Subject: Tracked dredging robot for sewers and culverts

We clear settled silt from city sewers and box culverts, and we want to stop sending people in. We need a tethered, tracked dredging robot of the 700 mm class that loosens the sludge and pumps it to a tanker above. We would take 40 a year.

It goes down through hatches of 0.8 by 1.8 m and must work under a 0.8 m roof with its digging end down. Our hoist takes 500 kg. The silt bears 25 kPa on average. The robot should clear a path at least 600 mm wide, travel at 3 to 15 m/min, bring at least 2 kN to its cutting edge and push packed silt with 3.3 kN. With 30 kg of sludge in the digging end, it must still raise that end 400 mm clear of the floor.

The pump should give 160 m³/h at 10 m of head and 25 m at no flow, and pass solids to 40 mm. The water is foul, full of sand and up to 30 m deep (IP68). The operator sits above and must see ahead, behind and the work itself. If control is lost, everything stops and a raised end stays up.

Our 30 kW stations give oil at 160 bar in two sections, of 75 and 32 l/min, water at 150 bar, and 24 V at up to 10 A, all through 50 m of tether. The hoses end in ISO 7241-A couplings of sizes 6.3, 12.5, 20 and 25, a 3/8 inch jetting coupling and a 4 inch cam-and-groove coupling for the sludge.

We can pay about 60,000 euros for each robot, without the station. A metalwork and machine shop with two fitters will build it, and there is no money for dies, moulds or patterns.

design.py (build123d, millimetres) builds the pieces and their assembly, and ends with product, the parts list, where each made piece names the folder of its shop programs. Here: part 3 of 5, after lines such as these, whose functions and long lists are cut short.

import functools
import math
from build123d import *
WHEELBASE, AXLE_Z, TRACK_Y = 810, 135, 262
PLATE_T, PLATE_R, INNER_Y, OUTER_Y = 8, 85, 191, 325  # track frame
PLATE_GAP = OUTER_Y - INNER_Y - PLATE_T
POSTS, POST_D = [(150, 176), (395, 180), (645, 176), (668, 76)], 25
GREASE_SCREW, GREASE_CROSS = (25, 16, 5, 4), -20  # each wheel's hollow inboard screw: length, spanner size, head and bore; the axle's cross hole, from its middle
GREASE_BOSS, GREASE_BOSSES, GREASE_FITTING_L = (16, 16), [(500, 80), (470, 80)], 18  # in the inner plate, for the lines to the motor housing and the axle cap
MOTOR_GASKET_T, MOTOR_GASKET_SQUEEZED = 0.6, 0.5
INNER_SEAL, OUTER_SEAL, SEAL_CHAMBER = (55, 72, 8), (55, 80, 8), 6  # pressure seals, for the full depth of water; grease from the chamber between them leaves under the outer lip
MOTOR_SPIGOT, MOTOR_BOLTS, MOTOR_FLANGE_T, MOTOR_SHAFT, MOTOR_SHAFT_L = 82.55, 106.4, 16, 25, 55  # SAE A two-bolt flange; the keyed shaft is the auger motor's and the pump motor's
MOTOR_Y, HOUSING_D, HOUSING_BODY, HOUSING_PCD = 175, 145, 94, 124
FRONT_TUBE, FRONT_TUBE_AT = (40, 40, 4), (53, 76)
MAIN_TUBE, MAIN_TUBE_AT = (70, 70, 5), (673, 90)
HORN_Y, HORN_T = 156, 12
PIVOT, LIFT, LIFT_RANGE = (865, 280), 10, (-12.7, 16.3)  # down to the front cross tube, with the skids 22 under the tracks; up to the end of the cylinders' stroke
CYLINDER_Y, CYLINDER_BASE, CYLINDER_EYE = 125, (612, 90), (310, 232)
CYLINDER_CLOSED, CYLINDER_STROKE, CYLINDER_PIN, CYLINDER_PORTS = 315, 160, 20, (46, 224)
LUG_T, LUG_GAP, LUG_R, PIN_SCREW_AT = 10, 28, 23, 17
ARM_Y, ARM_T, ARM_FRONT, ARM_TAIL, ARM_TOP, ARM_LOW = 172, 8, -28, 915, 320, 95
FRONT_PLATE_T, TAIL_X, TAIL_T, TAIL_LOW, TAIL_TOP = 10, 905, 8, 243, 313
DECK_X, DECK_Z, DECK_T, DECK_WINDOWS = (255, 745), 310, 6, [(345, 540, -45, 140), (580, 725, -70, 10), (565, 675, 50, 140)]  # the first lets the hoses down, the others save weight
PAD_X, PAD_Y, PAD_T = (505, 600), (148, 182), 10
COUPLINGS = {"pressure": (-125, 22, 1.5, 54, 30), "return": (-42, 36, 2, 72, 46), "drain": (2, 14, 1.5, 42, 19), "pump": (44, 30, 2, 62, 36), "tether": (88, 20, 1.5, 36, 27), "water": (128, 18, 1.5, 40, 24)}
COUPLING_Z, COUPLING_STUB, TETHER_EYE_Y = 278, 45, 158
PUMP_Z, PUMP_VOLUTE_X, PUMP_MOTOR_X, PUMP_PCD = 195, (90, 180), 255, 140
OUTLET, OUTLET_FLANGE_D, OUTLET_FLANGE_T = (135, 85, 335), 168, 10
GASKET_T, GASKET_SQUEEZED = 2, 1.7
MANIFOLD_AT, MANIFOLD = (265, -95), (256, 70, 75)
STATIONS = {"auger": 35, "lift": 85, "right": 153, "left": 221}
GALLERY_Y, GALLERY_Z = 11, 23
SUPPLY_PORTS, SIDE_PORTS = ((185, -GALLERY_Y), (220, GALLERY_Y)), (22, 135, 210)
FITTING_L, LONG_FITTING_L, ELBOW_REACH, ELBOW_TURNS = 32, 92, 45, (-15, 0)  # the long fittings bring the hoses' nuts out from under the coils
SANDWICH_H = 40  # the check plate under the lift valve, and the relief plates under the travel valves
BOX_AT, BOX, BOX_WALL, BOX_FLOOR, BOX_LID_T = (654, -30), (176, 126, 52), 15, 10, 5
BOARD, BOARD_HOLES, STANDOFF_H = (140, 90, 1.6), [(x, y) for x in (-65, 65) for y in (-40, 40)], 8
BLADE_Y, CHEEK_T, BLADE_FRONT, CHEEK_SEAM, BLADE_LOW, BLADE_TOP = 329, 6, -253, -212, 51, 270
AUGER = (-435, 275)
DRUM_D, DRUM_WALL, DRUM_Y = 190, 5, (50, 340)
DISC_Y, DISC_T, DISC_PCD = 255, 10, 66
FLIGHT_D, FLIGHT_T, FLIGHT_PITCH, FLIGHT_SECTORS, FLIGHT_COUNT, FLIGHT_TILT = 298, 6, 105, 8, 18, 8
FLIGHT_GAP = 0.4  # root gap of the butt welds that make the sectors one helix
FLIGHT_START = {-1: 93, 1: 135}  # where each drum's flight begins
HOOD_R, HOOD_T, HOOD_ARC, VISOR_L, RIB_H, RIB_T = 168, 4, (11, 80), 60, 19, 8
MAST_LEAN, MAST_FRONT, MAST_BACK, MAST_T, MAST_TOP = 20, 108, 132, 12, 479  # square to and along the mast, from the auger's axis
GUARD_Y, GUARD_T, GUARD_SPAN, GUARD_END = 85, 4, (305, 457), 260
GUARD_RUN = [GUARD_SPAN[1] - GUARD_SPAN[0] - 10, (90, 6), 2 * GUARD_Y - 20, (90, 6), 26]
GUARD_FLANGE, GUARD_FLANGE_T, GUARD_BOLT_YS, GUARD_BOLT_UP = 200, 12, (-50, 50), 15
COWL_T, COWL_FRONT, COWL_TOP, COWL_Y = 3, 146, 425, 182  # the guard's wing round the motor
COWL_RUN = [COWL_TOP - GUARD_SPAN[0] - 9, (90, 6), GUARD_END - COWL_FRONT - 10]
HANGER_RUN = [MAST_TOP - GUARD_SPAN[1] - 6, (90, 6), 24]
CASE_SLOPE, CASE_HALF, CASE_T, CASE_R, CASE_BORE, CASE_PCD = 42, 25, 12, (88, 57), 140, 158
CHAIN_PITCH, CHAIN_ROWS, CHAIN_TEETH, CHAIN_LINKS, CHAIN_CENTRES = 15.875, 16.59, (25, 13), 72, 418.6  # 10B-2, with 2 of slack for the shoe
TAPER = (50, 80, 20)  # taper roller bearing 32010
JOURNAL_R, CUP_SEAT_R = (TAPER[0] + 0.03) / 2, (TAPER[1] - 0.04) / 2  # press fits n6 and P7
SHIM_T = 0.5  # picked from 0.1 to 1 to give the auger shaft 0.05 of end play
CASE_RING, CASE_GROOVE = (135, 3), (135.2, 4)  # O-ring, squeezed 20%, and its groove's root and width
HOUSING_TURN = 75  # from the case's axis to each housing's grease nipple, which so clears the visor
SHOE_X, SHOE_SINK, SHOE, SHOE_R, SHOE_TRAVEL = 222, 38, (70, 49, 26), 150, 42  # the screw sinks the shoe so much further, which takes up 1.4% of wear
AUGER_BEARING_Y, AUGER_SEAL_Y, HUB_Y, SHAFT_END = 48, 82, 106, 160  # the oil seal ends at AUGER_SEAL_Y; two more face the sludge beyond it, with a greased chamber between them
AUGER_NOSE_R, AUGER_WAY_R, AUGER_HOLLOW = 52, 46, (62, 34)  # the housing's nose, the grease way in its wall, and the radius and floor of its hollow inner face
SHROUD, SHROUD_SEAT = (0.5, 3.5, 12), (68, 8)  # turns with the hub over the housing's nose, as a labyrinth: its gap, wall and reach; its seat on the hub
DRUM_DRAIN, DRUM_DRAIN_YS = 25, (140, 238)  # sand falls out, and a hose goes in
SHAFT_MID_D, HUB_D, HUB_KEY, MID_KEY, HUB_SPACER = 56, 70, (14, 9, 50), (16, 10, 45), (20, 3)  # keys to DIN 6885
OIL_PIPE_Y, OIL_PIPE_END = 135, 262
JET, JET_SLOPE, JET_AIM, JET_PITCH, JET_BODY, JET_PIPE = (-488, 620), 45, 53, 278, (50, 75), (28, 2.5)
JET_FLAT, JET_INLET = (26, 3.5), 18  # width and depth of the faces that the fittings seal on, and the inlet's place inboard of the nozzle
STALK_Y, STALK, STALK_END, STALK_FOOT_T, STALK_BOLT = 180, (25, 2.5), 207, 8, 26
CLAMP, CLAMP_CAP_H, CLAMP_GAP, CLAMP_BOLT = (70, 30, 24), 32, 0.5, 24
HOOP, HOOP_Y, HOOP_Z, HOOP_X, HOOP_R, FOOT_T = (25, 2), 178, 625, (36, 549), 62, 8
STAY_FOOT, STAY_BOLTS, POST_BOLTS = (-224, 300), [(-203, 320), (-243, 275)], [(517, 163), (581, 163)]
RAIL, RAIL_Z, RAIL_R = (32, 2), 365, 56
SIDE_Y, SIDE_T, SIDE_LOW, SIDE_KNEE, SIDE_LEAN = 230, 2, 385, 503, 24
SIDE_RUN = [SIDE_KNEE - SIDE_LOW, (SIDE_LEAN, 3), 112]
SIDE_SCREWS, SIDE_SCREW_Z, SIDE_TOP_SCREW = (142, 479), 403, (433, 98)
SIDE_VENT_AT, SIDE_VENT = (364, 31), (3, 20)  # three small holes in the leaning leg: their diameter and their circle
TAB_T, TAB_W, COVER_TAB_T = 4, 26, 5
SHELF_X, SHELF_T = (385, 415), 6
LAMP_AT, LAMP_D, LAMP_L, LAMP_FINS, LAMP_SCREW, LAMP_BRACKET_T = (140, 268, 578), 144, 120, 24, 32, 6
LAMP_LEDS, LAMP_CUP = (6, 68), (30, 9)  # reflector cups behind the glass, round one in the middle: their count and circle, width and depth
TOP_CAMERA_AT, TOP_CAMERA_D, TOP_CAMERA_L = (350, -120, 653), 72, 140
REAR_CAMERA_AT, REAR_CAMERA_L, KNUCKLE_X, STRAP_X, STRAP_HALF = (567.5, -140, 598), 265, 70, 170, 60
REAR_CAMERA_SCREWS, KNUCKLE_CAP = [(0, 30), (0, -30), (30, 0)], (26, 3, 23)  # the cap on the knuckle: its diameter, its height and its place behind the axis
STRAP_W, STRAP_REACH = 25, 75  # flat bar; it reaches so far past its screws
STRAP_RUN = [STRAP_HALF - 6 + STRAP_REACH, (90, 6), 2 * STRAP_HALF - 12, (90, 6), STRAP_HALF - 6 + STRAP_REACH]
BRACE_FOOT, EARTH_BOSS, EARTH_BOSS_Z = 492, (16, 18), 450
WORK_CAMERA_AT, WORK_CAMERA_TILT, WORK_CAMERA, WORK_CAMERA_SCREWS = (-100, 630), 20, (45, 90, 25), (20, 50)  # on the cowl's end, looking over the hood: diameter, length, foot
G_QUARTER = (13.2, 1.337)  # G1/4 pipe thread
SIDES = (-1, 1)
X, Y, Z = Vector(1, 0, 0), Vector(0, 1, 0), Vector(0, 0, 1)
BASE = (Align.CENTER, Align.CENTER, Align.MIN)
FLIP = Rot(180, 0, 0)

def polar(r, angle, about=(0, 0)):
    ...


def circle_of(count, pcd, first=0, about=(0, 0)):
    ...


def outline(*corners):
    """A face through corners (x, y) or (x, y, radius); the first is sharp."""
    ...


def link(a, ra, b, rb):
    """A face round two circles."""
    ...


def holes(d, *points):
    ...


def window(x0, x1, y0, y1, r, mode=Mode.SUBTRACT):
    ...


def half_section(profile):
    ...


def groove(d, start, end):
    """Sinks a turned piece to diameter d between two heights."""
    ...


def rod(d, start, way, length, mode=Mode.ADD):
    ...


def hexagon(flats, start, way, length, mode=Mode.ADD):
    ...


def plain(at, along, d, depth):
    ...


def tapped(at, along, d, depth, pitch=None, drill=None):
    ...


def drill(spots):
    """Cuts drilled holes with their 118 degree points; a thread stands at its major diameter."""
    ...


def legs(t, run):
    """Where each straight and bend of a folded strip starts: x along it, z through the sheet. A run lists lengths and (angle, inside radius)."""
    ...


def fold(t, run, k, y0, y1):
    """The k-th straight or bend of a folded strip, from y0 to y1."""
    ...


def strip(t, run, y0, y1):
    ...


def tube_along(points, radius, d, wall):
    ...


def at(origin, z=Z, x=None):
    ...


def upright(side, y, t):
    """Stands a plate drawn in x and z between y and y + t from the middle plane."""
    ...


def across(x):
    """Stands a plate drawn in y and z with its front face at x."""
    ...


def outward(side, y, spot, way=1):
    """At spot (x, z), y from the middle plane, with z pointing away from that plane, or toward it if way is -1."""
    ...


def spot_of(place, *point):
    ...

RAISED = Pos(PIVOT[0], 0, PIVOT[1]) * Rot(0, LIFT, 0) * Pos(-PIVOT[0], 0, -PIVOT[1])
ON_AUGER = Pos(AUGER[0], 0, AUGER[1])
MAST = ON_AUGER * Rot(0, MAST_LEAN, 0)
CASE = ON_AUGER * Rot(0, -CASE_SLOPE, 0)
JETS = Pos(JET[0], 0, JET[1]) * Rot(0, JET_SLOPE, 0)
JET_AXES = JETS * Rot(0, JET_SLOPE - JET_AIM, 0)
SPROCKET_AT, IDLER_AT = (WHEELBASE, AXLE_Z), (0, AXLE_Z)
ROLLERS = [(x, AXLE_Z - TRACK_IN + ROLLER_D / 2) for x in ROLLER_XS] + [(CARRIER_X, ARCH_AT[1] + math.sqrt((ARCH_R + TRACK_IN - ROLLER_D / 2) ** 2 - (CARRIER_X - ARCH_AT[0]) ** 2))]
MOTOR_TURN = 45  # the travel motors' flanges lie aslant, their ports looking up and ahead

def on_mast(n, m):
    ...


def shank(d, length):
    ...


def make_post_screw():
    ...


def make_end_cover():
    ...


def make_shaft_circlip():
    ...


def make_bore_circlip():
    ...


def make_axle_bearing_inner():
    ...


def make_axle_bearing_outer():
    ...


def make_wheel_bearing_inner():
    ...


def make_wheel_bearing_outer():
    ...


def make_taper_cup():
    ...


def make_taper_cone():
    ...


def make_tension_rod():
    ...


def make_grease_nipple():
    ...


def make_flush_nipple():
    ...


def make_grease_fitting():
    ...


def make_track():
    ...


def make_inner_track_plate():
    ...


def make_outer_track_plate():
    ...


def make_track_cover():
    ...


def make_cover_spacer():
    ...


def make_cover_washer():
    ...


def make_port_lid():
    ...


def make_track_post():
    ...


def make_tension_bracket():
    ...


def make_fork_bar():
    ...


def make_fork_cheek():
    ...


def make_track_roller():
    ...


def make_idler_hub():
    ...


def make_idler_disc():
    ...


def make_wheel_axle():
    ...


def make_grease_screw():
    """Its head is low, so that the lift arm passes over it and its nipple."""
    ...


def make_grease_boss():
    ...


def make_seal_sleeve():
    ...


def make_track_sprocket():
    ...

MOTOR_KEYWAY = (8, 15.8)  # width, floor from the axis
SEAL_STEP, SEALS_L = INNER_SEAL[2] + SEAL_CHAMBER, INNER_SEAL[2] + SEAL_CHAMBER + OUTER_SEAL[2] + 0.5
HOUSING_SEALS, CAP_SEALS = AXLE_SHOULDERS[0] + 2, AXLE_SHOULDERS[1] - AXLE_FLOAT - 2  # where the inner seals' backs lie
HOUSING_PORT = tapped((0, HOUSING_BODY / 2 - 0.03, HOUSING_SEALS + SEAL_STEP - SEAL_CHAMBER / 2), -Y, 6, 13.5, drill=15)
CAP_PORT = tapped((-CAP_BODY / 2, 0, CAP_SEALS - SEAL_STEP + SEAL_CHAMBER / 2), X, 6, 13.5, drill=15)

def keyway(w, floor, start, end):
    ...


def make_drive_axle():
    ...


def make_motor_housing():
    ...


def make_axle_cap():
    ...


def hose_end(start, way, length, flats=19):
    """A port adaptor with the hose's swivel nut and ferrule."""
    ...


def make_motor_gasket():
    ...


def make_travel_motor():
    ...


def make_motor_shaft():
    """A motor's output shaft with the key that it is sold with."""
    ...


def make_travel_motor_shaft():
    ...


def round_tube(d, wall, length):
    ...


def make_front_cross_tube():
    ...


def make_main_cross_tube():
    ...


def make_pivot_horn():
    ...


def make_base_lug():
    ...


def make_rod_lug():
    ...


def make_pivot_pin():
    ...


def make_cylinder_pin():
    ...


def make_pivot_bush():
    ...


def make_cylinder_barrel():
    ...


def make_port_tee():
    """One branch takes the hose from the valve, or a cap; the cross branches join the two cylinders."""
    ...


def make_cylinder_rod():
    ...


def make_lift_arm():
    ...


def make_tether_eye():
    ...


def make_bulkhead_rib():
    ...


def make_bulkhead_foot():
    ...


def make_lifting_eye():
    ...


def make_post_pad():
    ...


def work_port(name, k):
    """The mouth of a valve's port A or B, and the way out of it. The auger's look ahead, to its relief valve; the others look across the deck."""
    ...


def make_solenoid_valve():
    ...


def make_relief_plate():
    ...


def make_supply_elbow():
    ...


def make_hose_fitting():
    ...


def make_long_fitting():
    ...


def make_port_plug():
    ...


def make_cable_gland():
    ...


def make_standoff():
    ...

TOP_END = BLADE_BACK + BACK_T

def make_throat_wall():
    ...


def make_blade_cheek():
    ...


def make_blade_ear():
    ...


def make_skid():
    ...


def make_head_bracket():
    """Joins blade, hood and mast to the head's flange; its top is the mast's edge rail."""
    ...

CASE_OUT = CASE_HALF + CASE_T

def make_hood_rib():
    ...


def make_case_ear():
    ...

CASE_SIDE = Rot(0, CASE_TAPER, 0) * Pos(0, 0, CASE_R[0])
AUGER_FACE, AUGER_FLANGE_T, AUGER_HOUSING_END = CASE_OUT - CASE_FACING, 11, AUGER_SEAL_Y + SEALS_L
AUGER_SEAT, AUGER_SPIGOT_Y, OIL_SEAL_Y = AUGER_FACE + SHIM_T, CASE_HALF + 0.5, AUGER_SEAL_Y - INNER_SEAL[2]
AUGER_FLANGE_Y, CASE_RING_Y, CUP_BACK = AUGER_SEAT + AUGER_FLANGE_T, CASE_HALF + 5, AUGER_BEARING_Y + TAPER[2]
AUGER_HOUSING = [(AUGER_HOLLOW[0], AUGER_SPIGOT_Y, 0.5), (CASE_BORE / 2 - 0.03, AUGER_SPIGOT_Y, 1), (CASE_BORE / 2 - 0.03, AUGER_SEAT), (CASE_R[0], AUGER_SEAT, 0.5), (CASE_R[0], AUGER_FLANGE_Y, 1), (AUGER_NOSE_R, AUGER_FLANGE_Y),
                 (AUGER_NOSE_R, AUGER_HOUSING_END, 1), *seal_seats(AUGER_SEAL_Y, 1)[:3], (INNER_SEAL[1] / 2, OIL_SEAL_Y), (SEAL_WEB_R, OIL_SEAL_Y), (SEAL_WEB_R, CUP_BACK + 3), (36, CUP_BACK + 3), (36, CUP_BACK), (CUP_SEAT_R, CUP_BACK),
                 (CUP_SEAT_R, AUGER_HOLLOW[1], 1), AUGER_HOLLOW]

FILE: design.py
AUGER_HOUSING_GROOVE = (CASE_GROOVE[0], CASE_RING_Y - CASE_GROOVE[1] / 2, CASE_RING_Y + CASE_GROOVE[1] / 2)
HOUSING_SCREWS = circle_of(6, CASE_PCD, 30)
AUGER_HOUSING_HOLES = [plain((*p, AUGER_FLANGE_Y), -Z, 9, AUGER_FLANGE_T + 1) for p in HOUSING_SCREWS]
CHAMBER_Y, WAY_SLANT = AUGER_SEAL_Y + SEAL_STEP - SEAL_CHAMBER / 2, Vector(*polar(1, -55)).rotate(Axis.X, 90)
AUGER_GREASE_WAYS = [tapped((CASE_R[0], 0, AUGER_SEAT + AUGER_FLANGE_T / 2), -X, 6, 7, drill=CASE_R[0] - AUGER_WAY_R),  # in from the nipple on the flange's rim
                     tapped((AUGER_WAY_R, 0, AUGER_HOLLOW[1]), Z, 6, 7, drill=AUGER_SEAL_Y - AUGER_HOLLOW[1]),  # along the nose, plugged at its mouth
                     plain(Vector(INNER_SEAL[1] / 2, 0, CHAMBER_Y) - WAY_SLANT * 3, WAY_SLANT, 3, 20)]  # aslant into the chamber
HUB_BORE_R = TAPER[0] / 2  # the shaft runs on from its bearings and wear sleeves without a shoulder
SLEEVE_END, SHROUD_SEAT_R = HUB_Y - 0.5, SHROUD_SEAT[0] / 2 + 0.04
SLEEVE_LEAD_R = INNER_SEAL[0] / 2 - 0.8  # the seals slide on over this cone
AUGER_SLEEVE = [(HUB_BORE_R, 0, 0.5), (INNER_SEAL[0] / 2, 0, 0.5), (INNER_SEAL[0] / 2, SLEEVE_END - CUP_BACK - 2), (SLEEVE_LEAD_R, SLEEVE_END - CUP_BACK), (HUB_BORE_R, SLEEVE_END - CUP_BACK)]
SHROUD_R, SHROUD_START = AUGER_NOSE_R + SHROUD[0], HUB_Y - SHROUD[2]
SEAL_SHROUD = [(SHROUD_R, SHROUD_START, 0.5), (SHROUD_R + SHROUD[1], SHROUD_START, 0.5), (SHROUD_R + SHROUD[1], HUB_Y + 4, 1), (HUB_D / 2 + 6, HUB_Y + 4), (HUB_D / 2 + 6, HUB_Y + SHROUD_SEAT[1], 1),
               (SHROUD_SEAT[0] / 2, HUB_Y + SHROUD_SEAT[1], 0.3), (SHROUD_SEAT[0] / 2, HUB_Y, 0.5), (SHROUD_R, HUB_Y)]
HUB_SEAT_R = HUB_BORE_R - 0.02
SHAFT_HALF = [(SHAFT_MID_D / 2, AUGER_BEARING_Y, 0.5), (JOURNAL_R, AUGER_BEARING_Y), (JOURNAL_R, SLEEVE_END - 2), (HUB_SEAT_R, SLEEVE_END), (HUB_SEAT_R, SHAFT_END, 1.5), (0, SHAFT_END)]
AUGER_SHAFT = [(r, -z, *c) for r, z, *c in SHAFT_HALF[::-1]] + SHAFT_HALF
AUGER_SHAFT_HOLES = [tapped((0, 0, s * SHAFT_END), Z * -s, 12, 32) for s in SIDES]
SHAFT_KEYS = [(HUB_KEY, s * (HUB_Y + 1 + HUB_KEY[2] / 2), HUB_BORE_R - 5.5) for s in SIDES] + [(MID_KEY, 6, SHAFT_MID_D / 2 - 6)]  # key, its middle, its floor from the axis
HUB_KEYWAY, HUB_FLANGE_T, DISC_SPIGOT = (HUB_KEY[0], HUB_BORE_R + 3.8), 22, 52
AUGER_HUB = [(HUB_BORE_R, HUB_Y, 0.6), (SHROUD_SEAT_R, HUB_Y, 1), (SHROUD_SEAT_R, HUB_Y + SHROUD_SEAT[1]), (HUB_D / 2, HUB_Y + SHROUD_SEAT[1]),
             (HUB_D / 2, DISC_Y - HUB_FLANGE_T), (42, DISC_Y - HUB_FLANGE_T, 1), (42, DISC_Y, 1), (DISC_SPIGOT / 2, DISC_Y, 0.6), (DISC_SPIGOT / 2, SHAFT_END + 2), (HUB_BORE_R, SHAFT_END + 2)]
AUGER_HUB_HOLES = [tapped((*p, DISC_Y), -Z, 10, 13) for p in circle_of(6, DISC_PCD, 30)]
DISC_RECESS, DISC_SPIGOT_L = 4, 4
DRUM_DISC = [(6.75, -DISC_SPIGOT_L), (DISC_SPIGOT / 2 - 0.03, -DISC_SPIGOT_L, 0.6), (DISC_SPIGOT / 2 - 0.03, 0), (DRUM_D / 2 - DRUM_WALL - 0.06, 0, 0.5), (DRUM_D / 2 - DRUM_WALL - 0.06, DISC_T, 0.5), (14, DISC_T, 0.5),
             (14, DISC_T - DISC_RECESS), (6.75, DISC_T - DISC_RECESS)]
DRUM_DISC_HOLES = [plain((*p, DISC_T), -Z, 11, DISC_T + 1) for p in circle_of(6, DISC_PCD, 30)]


def make_auger_housing():
    with BuildPart() as housing:
        revolve(half_section(AUGER_HOUSING), Axis.Z)
        groove(*AUGER_HOUSING_GROOVE)
        drill(AUGER_HOUSING_HOLES)
        for way in AUGER_GREASE_WAYS:
            drill([way])
    return housing.part


def make_auger_sleeve():
    """All three seals run on it, so that the shaft does not wear."""
    with BuildPart() as sleeve:
        revolve(half_section(AUGER_SLEEVE), Axis.Z)
    return sleeve.part


def make_seal_shroud():
    with BuildPart() as shroud:
        revolve(half_section(SEAL_SHROUD), Axis.Z)
    return shroud.part


def make_auger_shim():
    with BuildPart() as shim:
        with BuildSketch():
            Circle(CASE_R[0])
            holes(CASE_BORE + 0.6, (0, 0))
            holes(9, *HOUSING_SCREWS)
        extrude(amount=SHIM_T)
    return shim.part


def make_auger_shaft():
    with BuildPart() as shaft:
        revolve(half_section(AUGER_SHAFT), Axis.Z)
        drill(AUGER_SHAFT_HOLES)
        for (w, h, length), z, floor in SHAFT_KEYS:
            with BuildSketch(Plane((floor, 0, z), x_dir=Z, z_dir=X)):
                SlotOverall(length, w)
            extrude(amount=h, mode=Mode.SUBTRACT)
    return shaft.part


def make_auger_hub():
    with BuildPart() as hub:
        revolve(half_section(AUGER_HUB), Axis.Z)
        keyway(*HUB_KEYWAY, HUB_Y, DISC_Y)
        drill(AUGER_HUB_HOLES)
    return hub.part


def make_hub_spacer():
    """The draw screw clamps it between the drum's disc and the shaft's end."""
    return round_tube(*HUB_SPACER, DISC_Y - DISC_SPIGOT_L - SHAFT_END)


DRUM_HOLES = [plain((DRUM_D / 2, 0, y - DRUM_Y[0]), -X, DRUM_DRAIN, DRUM_WALL + 2) for y in DRUM_DRAIN_YS]


def make_drum():
    with BuildPart() as drum:
        Cylinder(DRUM_D / 2, DRUM_Y[1] - DRUM_Y[0], align=BASE)
        Hole(DRUM_D / 2 - DRUM_WALL)
        drill(DRUM_HOLES)
    return drum.part


def make_drum_disc():
    with BuildPart() as disc:
        revolve(half_section(DRUM_DISC), Axis.Z)
        drill(DRUM_DISC_HOLES)
    return disc.part

def make_flight_sector():
    """A flat sector, set on the drum at the flight's lead angle."""
    half, flat = 180 / FLIGHT_SECTORS, math.cos(math.radians(FLIGHT_TILT))
    corner = lambda r, a: (polar(r, a)[0], polar(r, a)[1] / flat)
    arcs = [(r, half - math.degrees(FLIGHT_GAP / 2 / r)) for r in (DRUM_D / 2 + 0.2, FLIGHT_D / 2)]
    with BuildPart() as sector:
        with BuildSketch():
            with BuildLine():
                for r, a in arcs:
                    ThreePointArc(corner(r, -a), (r, 0), corner(r, a))
                for s in SIDES:
                    Line(*[corner(r, s * a) for r, a in arcs])
            make_face()
        extrude(amount=FLIGHT_T, dir=Z)
    return sector.part


def flight_places(side):
    step = FLIGHT_PITCH / FLIGHT_SECTORS
    return [ON_AUGER * Rot(90, 0, 0) * Rot(0, 0, FLIGHT_START[side] - (k + 0.5) * 360 / FLIGHT_SECTORS) * Pos(0, 0, -side * (DRUM_Y[1] - 5 - (k + 0.5) * step)) * Rot(-side * FLIGHT_TILT, 0, 0) * Pos(0, 0, -FLIGHT_T / 2)
            for k in range(FLIGHT_COUNT)]


CHAIN_R = [CHAIN_PITCH / 2 / math.sin(math.pi / n) for n in CHAIN_TEETH]
CHAIN_HALF_H, SHOE_AT = 7, spot_of(CASE_SIDE, SHOE_X, 0, SHOE_R - SHOE_SINK)
CHAIN_WHEELS = [((0, 0), CHAIN_R[0]), ((CHAIN_CENTRES, 0), CHAIN_R[1]), ((SHOE_AT.X, -SHOE_AT.Z), -SHOE_R - CHAIN_HALF_H)]  # clockwise; the shoe lies outside the loop
CHAIN_NORMALS = [90 + math.degrees(math.atan2(b[1] - a[1], b[0] - a[0]) + math.asin((rb - ra) / math.dist(a, b))) for (a, ra), (b, rb) in zip(CHAIN_WHEELS, CHAIN_WHEELS[1:] + CHAIN_WHEELS[:1])]
TOOTH_W, SPROCKET_END, SET_SCREW_Z = 9, 25, 19


def chain_edges(offset=0):
    """The tight strand, the motor's sprocket, the slack strand over the shoe, and the auger's sprocket."""
    edges = []
    for k, ((a, ra), normal) in enumerate(zip(CHAIN_WHEELS, CHAIN_NORMALS)):
        (b, rb), leaves = CHAIN_WHEELS[(k + 1) % 3], CHAIN_NORMALS[(k + 1) % 3]
        wrap = (normal - leaves) % 360 - 360 * (rb < 0)
        edges += [Edge.make_line(polar(ra + offset, normal, a), polar(rb + offset, normal, b)), Edge.make_three_point_arc(*[polar(rb + offset, normal - wrap * share, b) for share in (0, 0.5, 1)])]
    return edges


def chain_pins():
    edges = chain_edges()
    on_teeth = [2 * math.pi * r / n for r, n in zip(CHAIN_R, CHAIN_TEETH)]
    links = [edge.length / pitch for edge, pitch in zip(edges, (CHAIN_PITCH, on_teeth[1], CHAIN_PITCH, CHAIN_PITCH, CHAIN_PITCH, on_teeth[0]))]
    links[4] += CHAIN_LINKS - sum(links)  # the slack strand keeps what play is left
    return [edge @ ((k - start) / count) for n, (edge, count) in enumerate(zip(edges, links)) for start in [sum(links[:n])] for k in range(CHAIN_LINKS) if start <= k < start + count]


CHAIN_PHASE = [CHAIN_NORMALS[0], CHAIN_NORMALS[0] + (chain_edges()[0].length / CHAIN_PITCH % 1) * 360 / CHAIN_TEETH[1]]  # where a roller lies on each sprocket


def make_chain():
    plates = CHAIN_ROWS - 9.65  # what lies between the two rows of rollers
    with BuildPart() as chain:
        for z, t in ((-CHAIN_ROWS, plates / 2), (-plates / 2, plates), (CHAIN_ROWS - plates / 2, plates / 2)):
            extrude(Pos(0, 0, z) * Face(Wire(chain_edges(CHAIN_HALF_H)), [Wire(chain_edges(-CHAIN_HALF_H))]), t, dir=Z)
        with Locations(*chain_pins()):
            Cylinder(5.08, 36.2)
    return chain.part


def chain_sprocket(k, bore, key, hub):
    """Two rows of teeth about z = 0, the hub along +z, the keyway along +x and the set screw along +y."""
    r, teeth, half = CHAIN_R[k], CHAIN_TEETH[k], (CHAIN_ROWS + TOOTH_W) / 2
    with BuildPart() as sprocket:
        with BuildSketch(Plane.XY.offset(-half), Plane.XY.offset(half - TOOTH_W)):
            Circle(r + 3.4)
            with PolarLocations(r, teeth, CHAIN_PHASE[k]):
                Circle(5.15, mode=Mode.SUBTRACT)
                add(outline((-2.2, -4.65), (5, -8), (5, 8), (-2.2, 4.65)), mode=Mode.SUBTRACT)
        extrude(amount=TOOTH_W)
        rod(hub, (0, 0, -half), Z, half + SPROCKET_END)
        Hole(bore / 2)
        keyway(*key, -half, SPROCKET_END)
        rod(6, (0, 0, SET_SCREW_Z), Y, hub, Mode.SUBTRACT)
    return sprocket.part


def make_auger_sprocket():
    return chain_sprocket(0, SHAFT_MID_D, (MID_KEY[0], SHAFT_MID_D / 2 + 4.3), 90)


def make_motor_sprocket():
    return chain_sprocket(1, MOTOR_SHAFT, MOTOR_KEYWAY, 47)


MOTOR_ON_MAST = spot_of(MAST.inverse() * CASE, CHAIN_CENTRES, 0, 0)
GUARD_MID = sum(GUARD_SPAN) / 2
GUARD_LID_SCREWS = [(y, GUARD_MID + m) for y in (-60, 60) for m in (-88, 88)] + [(y, GUARD_MID) for y in (-91, 91)]


def make_motor_guard():
    """Left wall, roof and the right wall down to the cowl; y runs square to the mast. It is open below, to drain."""
    with BuildPart() as guard:
        add(strip(GUARD_T, GUARD_RUN, MAST_BACK + 0.5, GUARD_END))
        rod(26, (MOTOR_ON_MAST.Z - GUARD_SPAN[0], MOTOR_ON_MAST.X, 0), Z, GUARD_T, Mode.SUBTRACT)
    return guard.part


def make_motor_cowl():
    """Front wall and roof over the motor and its ports."""
    with BuildPart() as cowl:
        add(strip(COWL_T, COWL_RUN, -COWL_Y, -GUARD_Y))
    return cowl.part


def by_work_camera(along, up):
    """A point (x, z) so far behind the work camera's window and above its axis."""
    return polar(up, 90 + WORK_CAMERA_TILT, polar(along, WORK_CAMERA_TILT, WORK_CAMERA_AT))


def make_cowl_end():
    with BuildPart() as end:
        with BuildSketch():
            add(outline(on_mast(COWL_FRONT, GUARD_SPAN[0]), (*on_mast(GUARD_END, GUARD_SPAN[0]), 6), (*on_mast(GUARD_END, COWL_TOP), 6), (*by_work_camera(WORK_CAMERA_SCREWS[1] + 18, 16), 10),
                        (*by_work_camera(0, 16), 10), (*on_mast(COWL_FRONT, COWL_TOP), 6)))
            holes(6.6, *[by_work_camera(along, 0) for along in WORK_CAMERA_SCREWS])
        extrude(amount=COWL_T)
    return end.part


def make_guard_hanger():
    places = legs(GUARD_T, HANGER_RUN)
    with BuildPart() as hanger:
        add(strip(GUARD_T, HANGER_RUN, 3 - GUARD_Y, GUARD_Y - 3))
        with Locations(*[places[2] * Pos(MAST_T / 2 + 0.5, y, 0) for y in GUARD_BOLT_YS]):
            Cylinder(4.5, GUARD_T, align=BASE, mode=Mode.SUBTRACT)
    return hanger.part


def guard_square():
    with Locations((0, GUARD_MID)):
        RectangleRounded(GUARD_FLANGE, GUARD_FLANGE, 4)


def make_guard_flange():
    with BuildPart() as flange:
        with BuildSketch():
            guard_square()
            window(GUARD_T - GUARD_Y, GUARD_Y - GUARD_T, GUARD_SPAN[0] + GUARD_T, GUARD_SPAN[1] - GUARD_T, 8)
            holes(8, *GUARD_LID_SCREWS)
        extrude(amount=GUARD_FLANGE_T)
    return flange.part


def make_guard_lid():
    with BuildPart() as lid:
        with BuildSketch():
            guard_square()
            holes(9, *GUARD_LID_SCREWS)
        extrude(amount=GUARD_FLANGE_T - 2)
    return lid.part


OIL_PIPE = (12, 1.5, 24)  # diameter, wall, bend radius; gear oil is pumped into the chain case by it, up to the level plug
OIL_PIPE_PATH = [Vector(0, -GUARD_Y - 7, 0), Vector(0, -OIL_PIPE_Y, 0), Vector(0, -OIL_PIPE_Y, OIL_PIPE_END - MOTOR_ON_MAST.Z)]


def make_oil_pipe():
    with BuildPart() as pipe:
        add(tube_along(OIL_PIPE_PATH, OIL_PIPE[2], *OIL_PIPE[:2]))
    return pipe.part


def make_oil_pipe_stem():
    reach = GUARD_Y - CASE_OUT
    with BuildPart() as stem:
        rod(16, (0, 0, -CASE_T), Z, CASE_T)
        rod(20, (0, 0, 0), Z, reach + 4)
        hexagon(22, (0, 0, reach + 2), Z, 16)
        rod(OIL_PIPE[0], (0, 0, reach + 7), Z, 11, Mode.SUBTRACT)
        rod(8, (0, 0, -CASE_T), Z, reach + 20, Mode.SUBTRACT)
    return stem.part


def make_oil_pipe_union():
    with BuildPart() as union:
        hexagon(22, (0, 0, -10), Z, 20)
        hexagon(17, (0, 0, 10), Z, 14)  # the filling nipple's cap
        rod(OIL_PIPE[0], (0, 0, -10), Z, 10, Mode.SUBTRACT)
        rod(6, (0, 0, 0), Z, 18, Mode.SUBTRACT)
    return union.part


# Jets. On the bar, x runs down the stalks and the nozzles point along -z.

JET_BODY_PROFILE = [(9.25, -JET_BODY[1] / 2), (JET_BODY[0] / 2, -JET_BODY[1] / 2, 1.5), (JET_BODY[0] / 2, JET_BODY[1] / 2, 1.5), (9.25, JET_BODY[1] / 2)]
JET_FACE = JET_BODY[0] / 2 - JET_FLAT[1]
JET_BODY_HOLES = [tapped((0, 0, JET_BODY[1] / 2), -Z, 20, 17, 1.5, 22), tapped((0, -JET_FACE, 0), Y, G_QUARTER[0], 18.5, G_QUARTER[1], 21), tapped((JET_FACE, 0, JET_INLET), -X, 16, 20, 1.5, 21)]


def jet_flats(spots):
    return [h for h in spots if h["along"][2] == 0]


def jet_body(spots):
    with BuildPart() as body:
        revolve(half_section(JET_BODY_PROFILE), Axis.Z)
        for h in jet_flats(spots):
            with Locations(at(h["at"], -Vector(h["along"]), Z)):
                Box(JET_FLAT[0], JET_BODY[0], 2 * JET_FLAT[1], align=BASE, mode=Mode.SUBTRACT)
        drill(spots)
    return body.part


LEFT_JET_HOLES, MIDDLE_JET_HOLES = JET_BODY_HOLES[:2], JET_BODY_HOLES[1:2]
RIGHT_JET_HOLES = [tapped((0, 0, -JET_BODY[1] / 2), Z, 20, 17, 1.5, 22), *JET_BODY_HOLES[1:]]


def make_left_jet_body():
    return jet_body(LEFT_JET_HOLES)


def make_middle_jet_body():
    return jet_body(MIDDLE_JET_HOLES)


def make_right_jet_body():
    return jet_body(RIGHT_JET_HOLES)


def make_jet_pipe():
    return round_tube(*JET_PIPE, JET_PITCH - JET_BODY[1])


def make_jet_plug():
    with BuildPart() as plug:
        revolve(half_section([*shank(20, 14), (12.5, 0), (12.5, 4, 0.5), (0, 4)]), Axis.Z)
        hexagon(10, (0, 0, 4), -Z, 8, Mode.SUBTRACT)
    return plug.part


def make_nozzle_inlet():
    with BuildPart() as inlet:
        rod(G_QUARTER[0], (0, 0, -11), Z, 11)
        hexagon(22, (0, 0, 0), Z, 16)
        rod(16, (0, 0, 16), Z, 64)
        rod(7, (0, 0, -11), Z, 91, Mode.SUBTRACT)
    return inlet.part


def make_nozzle_shell():
    with BuildPart() as shell:
        revolve(half_section([(8, 16), (21, 16, 3), (21, 45), (15, 85, 1.5), (10, 85), (8, 80)]), Axis.Z)
        for k in range(8):  # flutes for the hand
            rod(5, (*polar(22, 45 * k), 21), Vector(*polar(-0.085, 45 * k), 1).normalized(), 66, Mode.SUBTRACT)
    return shell.part


CLAMP_SADDLE_HOLES = [tapped((s * CLAMP_BOLT, 0, CLAMP_GAP), Z, 8, CLAMP[2] + 2.5, drill=CLAMP[2] + 4.5) for s in SIDES]
CLAMP_CAP_HOLES = [plain((s * CLAMP_BOLT, 0, CLAMP_CAP_H), -Z, 9, CLAMP_CAP_H) for s in SIDES]
CLAMP_COUNTERBORE = 14


def clamp_half(high, spots):
    with BuildPart() as half:
        with Locations((0, 0, CLAMP_GAP)):
            Box(*CLAMP[:2], high - CLAMP_GAP, align=BASE)
        rod(JET_PIPE[0], (0, -CLAMP[1] / 2, 0), Y, CLAMP[1], Mode.SUBTRACT)
        drill(spots)
        for s in SIDES if high > CLAMP[2] else ():  # the screws' heads are sunk
            rod(CLAMP_COUNTERBORE, (s * CLAMP_BOLT, 0, CLAMP[2]), Z, high, Mode.SUBTRACT)
    return half.part


def make_clamp_saddle():
    return clamp_half(CLAMP[2], CLAMP_SADDLE_HOLES)


def make_clamp_cap():
    return clamp_half(CLAMP_CAP_H, CLAMP_CAP_HOLES)


def make_jet_stalk():
    return round_tube(*STALK, STALK_END - CLAMP[2])


def make_stalk_foot():
    with BuildPart() as foot:
        with BuildSketch():
            RectangleRounded(2 * STALK_BOLT + 24, 40, 6)
            holes(9, (-STALK_BOLT, 0), (STALK_BOLT, 0))
            holes(8, (0, 0))  # vents the stalk while it is welded
        extrude(amount=STALK_FOOT_T)
    return foot.part


def make_stalk_seat():
    centre, half = spot_of(JETS.inverse(), AUGER[0], 0, AUGER[1]), STALK_BOLT + 14
    root = centre.Z + math.sqrt((HOOD_R + HOOD_T) ** 2 - (centre.X - STALK_END - 2 * STALK_FOOT_T) ** 2)
    with BuildPart() as seat:
        with BuildSketch():
            add(outline((-half, root), (half, root), (half, 22, 8), (-half, 22, 8)))
            holes(8, (-STALK_BOLT, 0), (STALK_BOLT, 0))
        extrude(amount=STALK_FOOT_T)
    return seat.part


# Cage, covers, lamps and cameras

STAY_LOW, STAY_TOP = Vector(STAY_FOOT[0], STAY_FOOT[1], BLADE_TOP + FOOT_T), Vector(HOOP_X[0], HOOP_Y, HOOP_Z)
STAY_WAY = (STAY_TOP - STAY_LOW).normalized()
RAIL_START = STAY_LOW + STAY_WAY * ((RAIL_Z - STAY_LOW.Z) / STAY_WAY.Z)
POST_FOOT_Z = ARM_TOP + PAD_T + FOOT_T
RAIL_INSIDE = RAIL_START.Y - RAIL[0] / 2
TAB_RUN = [RAIL_INSIDE - SIDE_Y + SIDE_T - 6, (90, 6), 42]


def sided(side, point):
    return Vector(point.X, side * point.Y, point.Z)


def hoop_path(side):
    return [sided(side, p) for p in (STAY_LOW - STAY_WAY * 12, STAY_TOP, Vector(HOOP_X[1], HOOP_Y, HOOP_Z), Vector(HOOP_X[1], HOOP_Y, POST_FOOT_Z))]


def rail_path(side):
    return [sided(side, p) for p in (RAIL_START + X * 2, Vector(HOOP_X[1], RAIL_START.Y, RAIL_Z), Vector(HOOP_X[1], HOOP_Y + 6, RAIL_Z))]


def hoop(side):
    with BuildPart() as tube:
        add(tube_along(hoop_path(side), HOOP_R, *HOOP))
        with Locations(sided(side, STAY_LOW)):  # the stay's end is faced to stand on its foot
            Box(80, 80, 40, align=(Align.CENTER, Align.CENTER, Align.MAX), mode=Mode.SUBTRACT)
    return tube.part


def rail_copes(side):
    """Middle and direction of the tubes that the rail's ends are notched to."""
    return [(sided(side, RAIL_START), sided(side, STAY_WAY)), (Vector(HOOP_X[1], side * HOOP_Y, RAIL_Z), Z)]


def rail(side):
    with BuildPart() as tube:
        add(tube_along(rail_path(side), RAIL_R, *RAIL))
        for middle, way in rail_copes(side):
            rod(HOOP[0], middle - way * 50, way, 100, Mode.SUBTRACT)
    return tube.part


def make_left_hoop():
    return hoop(-1)


def make_right_hoop():
    return hoop(1)


def make_left_rail():
    return rail(-1)


def make_right_rail():
    return rail(1)


def make_stay_foot():
    with BuildPart() as foot:
        with BuildSketch():
            window(BLADE_FRONT - 3, TOP_END - 1, 260, BLADE_Y + CHEEK_T, 4, Mode.ADD)
            holes(9, *STAY_BOLTS)
            holes(8, STAY_FOOT)  # vents the hoop while it is welded
        extrude(amount=FOOT_T)
    return foot.part


def make_post_foot():
    with BuildPart() as foot:
        with BuildSketch():
            window(PAD_X[0], PAD_X[1] - 6, PAD_Y[0] + 2, HOOP_Y + 19, 6, Mode.ADD)
            holes(9, *POST_BOLTS)
        extrude(amount=FOOT_T)
    return foot.part


SHELF_Z = HOOP_Z - HOOP[0] / 2 - SHELF_T
TOP_CAMERA_SCREWS = [(sum(SHELF_X) / 2, TOP_CAMERA_AT[1] + y) for y in (-14, 14)]


def make_camera_shelf():
    with BuildPart() as shelf:
        with BuildSketch():
            window(*SHELF_X, -HOOP_Y - 2, HOOP_Y + 2, 3, Mode.ADD)
            holes(6.6, *TOP_CAMERA_SCREWS)
        extrude(amount=SHELF_T)
    return shelf.part


def side_cover(side):
    """Folded with x upward and y along the robot; the two sides are mirror images."""
    low, _, high = SIDE_RUN
    turned = lambda *corners: outline(*[(h, side * -x, *r) for x, h, *r in corners])
    with BuildPart() as cover:
        with BuildSketch():
            add(turned((157, low), (116, 22, 12), (120, 0, 6), (512, 0, 6), (481, low)))
            holes(6.6, *[(SIDE_SCREW_Z - SIDE_LOW, side * -x) for x in SIDE_SCREWS])
            for k in range(3):  # vents
                add(link((38, side * -(157 + 16 * k)), 3, (66, side * -(167 + 16 * k)), 3), mode=Mode.SUBTRACT)
        extrude(amount=SIDE_T)
        add(fold(SIDE_T, SIDE_RUN, 1, *sorted((side * -157, side * -481))))
        with BuildSketch(legs(SIDE_T, SIDE_RUN)[2]):
            add(turned((157, 0), (481, 0), (449, high, 6), (235, high, 6)))
            holes(6.6, (SIDE_TOP_SCREW[1], side * -SIDE_TOP_SCREW[0]))
            holes(SIDE_VENT[0], *circle_of(3, SIDE_VENT[1], 0, (SIDE_VENT_AT[1], side * -SIDE_VENT_AT[0])))
        extrude(amount=SIDE_T)
    return cover.part


def make_left_side_cover():
    return side_cover(-1)


def make_right_side_cover():
    return side_cover(1)


def make_cover_tab():
    with BuildPart() as tab:
        add(strip(COVER_TAB_T, TAB_RUN, -TAB_W / 2, TAB_W / 2))
        with Locations(legs(COVER_TAB_T, TAB_RUN)[2] * Pos(SIDE_SCREW_Z - RAIL_Z - 6 - COVER_TAB_T / 2, 0, 0)):
            Cylinder(2.5, COVER_TAB_T, align=BASE, mode=Mode.SUBTRACT)
    return tab.part


def side_cover_place(side):
    return at((0, side * SIDE_Y, SIDE_LOW), Y * -side, Z)


def top_tab_place(side):
    return side_cover_place(side) * legs(SIDE_T, SIDE_RUN)[2] * Pos(SIDE_TOP_SCREW[1], side * -SIDE_TOP_SCREW[0], SIDE_T)


def make_top_tab():
    centre = spot_of(top_tab_place(-1).inverse(), SIDE_TOP_SCREW[0], -HOOP_Y, HOOP_Z)
    off = max(0, -centre.Z, centre.Z - COVER_TAB_T)
    with BuildPart() as tab:
        with BuildSketch():
            end = centre.X - math.sqrt((HOOP[0] / 2) ** 2 - off ** 2)
            add(outline((end, -TAB_W / 2), (end, TAB_W / 2), (-12, TAB_W / 2, 5), (-12, -TAB_W / 2, 5)))
            holes(5, (0, 0))
        extrude(amount=COVER_TAB_T)
    return tab.part


def make_lamp_bracket():
    _, y, z = LAMP_AT
    with BuildPart() as bracket:
        with BuildSketch():
            add(outline((HOOP_Y, HOOP_Z + 19), (HOOP_Y, HOOP_Z - 30), (y - 10, z - 46, 20), (y + 24, z - 46, 20), (y + 24, z + 48, 20)))
            holes(HOOP[0], (HOOP_Y, HOOP_Z))
            holes(9, (y, z - LAMP_SCREW), (y, z + LAMP_SCREW))
            add(link((y, z), 11, (y + 40, z), 11), mode=Mode.SUBTRACT)  # the lamp's gland slides in
        extrude(amount=LAMP_BRACKET_T)
    return bracket.part


def make_lamp_body():
    """The back lies on z = 0, the light leaves along +z, x is up."""
    r = LAMP_D / 2
    with BuildPart() as lamp:
        revolve(half_section([(0, 0), (r - 16, 0), (r - 16, LAMP_L - 44), (r - 4, LAMP_L - 44, 2), (r - 4, LAMP_L - 24), (r, LAMP_L - 24, 1.5), (r, LAMP_L, 4), (54, LAMP_L, 1.5), (54, LAMP_L - 12), (0, LAMP_L - 12)]), Axis.Z)
        with BuildSketch():
            with PolarLocations(r - 12, LAMP_FINS):
                Rectangle(14, 8)
        extrude(amount=LAMP_L - 44)
        with BuildSketch(Plane.XY.offset(LAMP_L - 24)):  # grips round the bezel
            with PolarLocations(r + 1.5, LAMP_FINS, 180 / LAMP_FINS):
                Circle(3)
        extrude(amount=17, mode=Mode.SUBTRACT)
        rod(16, (r - 8, 0, LAMP_L - 34), X, 9)  # the bezel's locking screw, on its boss
        hexagon(11, (r, 0, LAMP_L - 34), X, 8)
        with Locations(*[(*p, LAMP_L - 12 - LAMP_CUP[1]) for p in [(0, 0), *circle_of(*LAMP_LEDS)]]):
            Cone(4, LAMP_CUP[0] / 2, LAMP_CUP[1], align=BASE, mode=Mode.SUBTRACT)
        hose_end((0, 0, 0), -Z, 22, 15)
        for s in SIDES:
            rod(8, (s * LAMP_SCREW, 0, 0), Z, 14, Mode.SUBTRACT)
    return lamp.part


@functools.cache
def glass(d, t):
    with BuildPart() as pane:
        Cylinder(d / 2, t, align=BASE)
    return pane.part


TOP_CAMERA_FOOT = TOP_CAMERA_AT[2] - SHELF_Z - SHELF_T


def make_top_camera():
    """Its window looks along -z, x is up."""
    r, along = TOP_CAMERA_D / 2, sum(SHELF_X) / 2 - TOP_CAMERA_AT[0]
    with BuildPart() as camera:
        revolve(half_section([(0, 6), (24, 6), (24, 0), (r, 0, 3), (r, 24, 1), (r - 3, 24), (r - 3, 66), (r, 66, 1), (r, 80, 1), (r - 3, 80), (r - 3, 100), (r, 100, 1), (r, 114, 1), (r - 3, 114), (r - 3, TOP_CAMERA_L, 8), (0, TOP_CAMERA_L)]), Axis.Z)
        with Locations((-TOP_CAMERA_FOOT, 0, along)):
            Box(22, 44, 28, align=(Align.MIN, Align.CENTER, Align.CENTER))
        hose_end((0, 0, TOP_CAMERA_L), Z, 18, 15)
        for _, y in TOP_CAMERA_SCREWS:
            rod(6, (-TOP_CAMERA_FOOT, y - TOP_CAMERA_AT[1], along), X, 13, Mode.SUBTRACT)
    return camera.part


KNUCKLE_HALF = HOOP_Y + HOOP[0] / 2 + REAR_CAMERA_AT[1]


def make_rear_camera():
    """A pan-and-tilt camera with a ring of LEDs; it looks along +z, x is the robot's y and y is up."""
    end = REAR_CAMERA_L
    with BuildPart() as camera:
        revolve(half_section([(0, 0), (44, 0, 1), (44, 16, 1), (40, 16), (40, 20), (44, 20, 1), (44, 34, 1), (36, 34), (36, KNUCKLE_X + 35), (50, KNUCKLE_X + 50), (50, end - 50), (60, end - 26), (68, end - 26, 2), (68, end, 4), (52, end), (52, end - 8), (0, end - 8)]), Axis.Z)
        add(Plane((0, 0, KNUCKLE_X), z_dir=X) * Solid.revolve(half_section([(0, -KNUCKLE_HALF), (40, -KNUCKLE_HALF, 3), (40, KNUCKLE_HALF, 3), (0, KNUCKLE_HALF)]), 360, Axis.Z))
        rod(KNUCKLE_CAP[0], (-KNUCKLE_HALF, 0, KNUCKLE_X + KNUCKLE_CAP[2]), -X, KNUCKLE_CAP[1])
        rod(16, (0, -STRAP_HALF, STRAP_X), Y, 2 * STRAP_HALF)
        for k in range(12):  # sockets of the screws round its base
            rod(7, (*polar(38, 30 * k + 15), 8), (*polar(1, 30 * k + 15), 0), 7, Mode.SUBTRACT)
        for s in SIDES:
            rod(8, (s * 45, 0, STRAP_X - 8), X * s, 6, Mode.SUBTRACT)
        hose_end((KNUCKLE_HALF, 0, KNUCKLE_X), X, 18, 15)
        rod(6, (-KNUCKLE_HALF, 0, KNUCKLE_X), X, 12, Mode.SUBTRACT)
        for s in SIDES:
            rod(10, (0, s * STRAP_HALF, STRAP_X), Y * -s, 16, Mode.SUBTRACT)
        for p in REAR_CAMERA_SCREWS:
            rod(6, (*p, 0), Z, 13, Mode.SUBTRACT)
    return camera.part


def make_camera_plate():
    _, y, z = REAR_CAMERA_AT
    with BuildPart() as plate:
        with BuildSketch():
            add(outline((-HOOP_Y - 10, z - 75), (-HOOP_Y + 20, z - 75, 10), (y + 44, z - 30, 20), (y + 44, z + 44, 25), (-HOOP_Y - 10, z + 44, 25)))
            holes(6.6, *[(y + u, z + v) for u, v in REAR_CAMERA_SCREWS])
        extrude(amount=REAR_CAMERA_AT[0] - HOOP_X[1] - HOOP[0] / 2)
    return plate.part


STRAP_HOLES = [plain(spot_of(place, x, 0, 0), spot_of(place, 0, 0, 1) - spot_of(place, 0, 0, 0), d, TAB_T + 1)
               for k, x, d in ((0, STRAP_REACH, 11), (2, STRAP_RUN[2] / 2, 8), (5, -STRAP_REACH, 11)) for place in [legs(TAB_T, STRAP_RUN)[k]]]


def make_camera_guard():
    with BuildPart() as guard:
        add(strip(TAB_T, STRAP_RUN, -STRAP_W / 2, STRAP_W / 2))
        drill(STRAP_HOLES)
    return guard.part


KNUCKLE_AT = (REAR_CAMERA_AT[0] + KNUCKLE_X, REAR_CAMERA_AT[2])


def make_camera_brace():
    with BuildPart() as brace:
        with BuildSketch():
            add(link((HOOP_X[1] - 6, BRACE_FOOT - 7), 7, KNUCKLE_AT, 9))
            holes(6.6, KNUCKLE_AT)
        extrude(amount=TAB_T)
    return brace.part


EARTH_BOSS_HOLE = tapped((0, 0, EARTH_BOSS[1]), -Z, 6, 10)


def make_earth_boss():
    with BuildPart() as boss:
        Cylinder(EARTH_BOSS[0] / 2, EARTH_BOSS[1], align=BASE)
        drill([EARTH_BOSS_HOLE])
    return boss.part


def make_work_camera():
    """Its window looks along -z, its foot lies toward -x."""
    d, length, foot = WORK_CAMERA
    with BuildPart() as camera:
        revolve(half_section([(0, 6), (15, 6), (15, 0), (d / 2, 0, 2), (d / 2, length, 4), (0, length)]), Axis.Z)
        with Locations((-foot, 0, sum(WORK_CAMERA_SCREWS) / 2)):
            Box(10, 20, 46, align=(Align.MIN, Align.CENTER, Align.CENTER))
        hose_end((0, 0, length), Z, 18, 15)
        for z in WORK_CAMERA_SCREWS:
            rod(6, (-foot, 0, z), X, 10, Mode.SUBTRACT)
    return camera.part


# Where the units stand

WHEEL_SPOTS = [(s, p) for s in SIDES for p in ROLLERS] + [(s, IDLER_AT) for s in SIDES]
WHEELS = [outward(s, TRACK_Y, p) for s, p in WHEEL_SPOTS]
WHEEL_ENDS = [wheel * end for wheel in WHEELS for end in (FLIP, Location())]  # inboard, then outboard
TRAVEL_AXES = [outward(s, 0, SPROCKET_AT) for s in SIDES]
TRAVEL_HOUSINGS = [axis * Rot(0, 0, 90 + s * MOTOR_TURN) for s, axis in zip(SIDES, TRAVEL_AXES)]
TRAVEL_MOTOR_Y, AUGER_MOTOR_Y = MOTOR_Y - MOTOR_GASKET_SQUEEZED, CASE_OUT + MOTOR_GASKET_SQUEEZED
NUT_H, THIN_NUT_H = 14.8, 8
LUG_YS = (CYLINDER_Y - LUG_GAP / 2 - LUG_T, CYLINDER_Y + LUG_GAP / 2)
CYLINDER_SPAN = spot_of(RAISED, CYLINDER_EYE[0], 0, CYLINDER_EYE[1]) - Vector(CYLINDER_BASE[0], 0, CYLINDER_BASE[1])
CYLINDER_WAY, CYLINDER_OUT = CYLINDER_SPAN.normalized(), CYLINDER_SPAN.length - CYLINDER_CLOSED
CYLINDERS = [at((CYLINDER_BASE[0], s * CYLINDER_Y, CYLINDER_BASE[1]), CYLINDER_WAY.cross(-Y), CYLINDER_WAY) for s in SIDES]
CYLINDER_PINS = [place * at((x, s * LUG_YS[0], z), Y * s, way) for place, (x, z), way in ((Location(), CYLINDER_BASE, Z), (RAISED, CYLINDER_EYE, -X)) for s in SIDES]
PIVOT_PINS = [outward(s, HORN_Y, PIVOT) for s in SIDES]
PUMP = RAISED * across(0) * Pos(0, PUMP_Z, 0)
PUMP_MOTOR = PUMP * Pos(0, 0, PUMP_MOTOR_X) * FLIP
ON_OUTLET = RAISED * Pos(OUTLET[0], OUTLET[1], OUTLET[2] + GASKET_SQUEEZED)
ON_MANIFOLD = RAISED * Pos(*MANIFOLD_AT, DECK_Z)
VALVE_SEATS = {name: MANIFOLD[2] + SANDWICH_H * (name != "auger") for name in STATIONS}
VALVES = {name: ON_MANIFOLD * Pos(x, 0, VALVE_SEATS[name]) for name, x in STATIONS.items()}
WORK_FITTINGS = [ON_MANIFOLD * at(*work_port(name, k)) for name in STATIONS for k in (0, 1)]
SUPPLY_ELBOWS = [ON_MANIFOLD * Pos(*p) * Rot(0, 0, turn) * FLIP for p, turn in zip(SUPPLY_PORTS, ELBOW_TURNS)]
SIDE_FITTINGS = [ON_MANIFOLD * at((x, -MANIFOLD[1] / 2, GALLERY_Z), -Y) for x in SIDE_PORTS]
ON_BOX = RAISED * Pos(*BOX_AT, DECK_Z)
ON_LID = ON_BOX * Pos(0, 0, BOX[2] + BOX_LID_T)
ON_BOARD = ON_BOX * Pos(0, 0, BOX_FLOOR + STANDOFF_H)
ON_TAIL = {name: RAISED * at((TAIL_X + TAIL_T, y, COUPLING_Z), X, Y) for name, (y, *_) in COUPLINGS.items()}
ON_CASE = RAISED * CASE * CASE_SIDE
AUGER_SIDES = [RAISED * CASE * outward(s, 0, (0, 0)) for s in SIDES]
AUGER_HOUSINGS = [side * Rot(0, 0, -s * HOUSING_TURN) for s, side in zip(SIDES, AUGER_SIDES)]
CHAIN_PLANE = RAISED * CASE * Rot(-90, 0, 0)
AUGER_MOTOR = CHAIN_PLANE * Pos(CHAIN_CENTRES, 0, AUGER_MOTOR_Y)
OIL_UNION = RAISED * MAST * at((MOTOR_ON_MAST.X, -OIL_PIPE_Y, OIL_PIPE_END), -Z)
JET_BODIES = [RAISED * JET_AXES * Pos(0, k * JET_PITCH, 0) * Rot(90, 0, 0) for k in (-1, 0, 1)]
NOZZLES = [body * at((0, -JET_FACE, 0), -Y) for body in JET_BODIES]
WATER_FITTING = JET_BODIES[2] * at((JET_FACE, 0, JET_INLET), X)
CLAMP_CAPS = [RAISED * JETS * at((0, s * STALK_Y, 0), -X, Z) for s in SIDES]
STALK_FEET = [RAISED * JETS * at((STALK_END, s * STALK_Y, 0), X, Y) for s in SIDES]
LAMPS = [RAISED * at(sided(s, Vector(LAMP_AT)), -X, Z) for s in SIDES]
TOP_CAMERA, REAR_CAMERA = RAISED * at(TOP_CAMERA_AT, X, Z), RAISED * at(REAR_CAMERA_AT, X, Y)
ON_WORK_CAMERA = Pos(WORK_CAMERA_AT[0], COWL_Y + COWL_T + WORK_CAMERA[2], WORK_CAMERA_AT[1]) * Rot(0, -WORK_CAMERA_TILT, 0) * at((0, 0, 0), X, Y)
AXLE_SEALS = [axis * back for axis in TRAVEL_AXES for back in (Pos(0, 0, HOUSING_SEALS), Pos(0, 0, CAP_SEALS) * FLIP)]


def on_hole(place, hole):
    """At a hole's mouth, with z pointing out of it."""
    return place * at(hole["at"], -Vector(hole["along"]))


AXLE_SCREWS = [end * Pos(0, 0, PLATE_GAP / 2 + PLATE_T) for end in WHEEL_ENDS]
BOSSES = [outward(s, INNER_Y, p) for s in SIDES for p in GREASE_BOSSES]
GREASE_FITTINGS = [*[boss * Pos(0, 0, GREASE_BOSS[1]) for boss in BOSSES], *[port for housing, axis in zip(TRAVEL_HOUSINGS, TRAVEL_AXES) for port in (on_hole(housing, HOUSING_PORT), on_hole(axis, CAP_PORT))]]

NIPPLES = [*[screw * Pos(0, 0, GREASE_SCREW[2]) for screw in AXLE_SCREWS[::2]], *[boss * FLIP for boss in BOSSES], *[on_hole(housing, AUGER_GREASE_WAYS[0]) for housing in AUGER_HOUSINGS]]


def lifted(way, place=Location()):
    """A direction of the level frame, as it stands raised."""
    return spot_of(RAISED * place, *way) - spot_of(RAISED * place, 0, 0, 0)


if __name__ == "__main__":
    inner_track_plate, outer_track_plate, track_cover, port_lid = make_inner_track_plate(), make_outer_track_plate(), make_track_cover(), make_port_lid()
    cover_spacer, cover_washer = make_cover_spacer(), make_cover_washer()
    track, track_post, tension_bracket, fork_bar, fork_cheek, tension_rod = make_track(), make_track_post(), make_tension_bracket(), make_fork_bar(), make_fork_cheek(), make_tension_rod()
    axle_bearing_inner, axle_bearing_outer, motor_gasket, auger_shim, bulkhead_rib, supply_elbow = make_axle_bearing_inner(), make_axle_bearing_outer(), make_motor_gasket(), make_auger_shim(), make_bulkhead_rib(), make_supply_elbow()
    track_roller, idler_hub, idler_disc, wheel_axle, seal_sleeve = make_track_roller(), make_idler_hub(), make_idler_disc(), make_wheel_axle(), make_seal_sleeve()
    wheel_bearing_inner, wheel_bearing_outer, taper_cup, taper_cone = make_wheel_bearing_inner(), make_wheel_bearing_outer(), make_taper_cup(), make_taper_cone()
    track_sprocket, drive_axle, motor_housing, axle_cap, travel_motor, motor_shaft = make_track_sprocket(), make_drive_axle(), make_motor_housing(), make_axle_cap(), make_travel_motor(), make_motor_shaft()
    pivot_horn, base_lug, rod_lug, pivot_pin, cylinder_pin, pivot_bush = make_pivot_horn(), make_base_lug(), make_rod_lug(), make_pivot_pin(), make_cylinder_pin(), make_pivot_bush()
    grease_nipple, cylinder_barrel, cylinder_rod, lift_arm, tether_eye = make_grease_nipple(), make_cylinder_barrel(), make_cylinder_rod(), make_lift_arm(), make_tether_eye()
    bulkhead_foot, lifting_eye, post_pad, solenoid_valve, hose_fitting, port_plug = make_bulkhead_foot(), make_lifting_eye(), make_post_pad(), make_solenoid_valve(), make_hose_fitting(), make_port_plug()
    post_screw, end_cover, shaft_circlip, bore_circlip, cable_gland, standoff = make_post_screw(), make_end_cover(), make_shaft_circlip(), make_bore_circlip(), make_cable_gland(), make_standoff()
    blade_cheek, blade_ear, skid, head_bracket, hood_rib = make_blade_cheek(), make_blade_ear(), make_skid(), make_head_bracket(), make_hood_rib()
    auger_housing, auger_hub, hub_spacer, drum, drum_disc, flight_sector = make_auger_housing(), make_auger_hub(), make_hub_spacer(), make_drum(), make_drum_disc(), make_flight_sector()
    jet_pipe, jet_plug, nozzle_inlet, nozzle_shell, clamp_saddle, clamp_cap = make_jet_pipe(), make_jet_plug(), make_nozzle_inlet(), make_nozzle_shell(), make_clamp_saddle(), make_clamp_cap()
    jet_stalk, stalk_foot, stalk_seat, stay_foot, post_foot = make_jet_stalk(), make_stalk_foot(), make_stalk_seat(), make_stay_foot(), make_post_foot()
    travel_motor_shaft, grease_screw, grease_boss, grease_fitting, flush_nipple = make_travel_motor_shaft(), make_grease_screw(), make_grease_boss(), make_grease_fitting(), make_flush_nipple()
    relief_plate, long_fitting, throat_wall, case_ear, auger_sleeve, seal_shroud = make_relief_plate(), make_long_fitting(), make_throat_wall(), make_case_ear(), make_auger_sleeve(), make_seal_shroud()
    cover_tab, top_tab, lamp_bracket, lamp_body, port_tee = make_cover_tab(), make_top_tab(), make_lamp_bracket(), make_lamp_body(), make_port_tee()

    assembly = Compound(children=[
        at((MAIN_TUBE_AT[0], 0, MAIN_TUBE_AT[1]), Y, X) * make_main_cross_tube(),  # Main cross tube-1
        at((FRONT_TUBE_AT[0], 0, FRONT_TUBE_AT[1]), Y, X) * make_front_cross_tube(),  # Front cross tube-1
        *[upright(s, HORN_Y, HORN_T) * pivot_horn for s in SIDES],  # Pivot horn
        *[upright(s, y, LUG_T) * Pos(*CYLINDER_BASE) * base_lug for s in SIDES for y in LUG_YS],  # Base lug
        *[upright(s, INNER_Y, PLATE_T) * inner_track_plate for s in SIDES],  # Inner track plate
        *[outward(s, INNER_Y + PLATE_T, p) * track_post for s in SIDES for p in POSTS],  # Track post
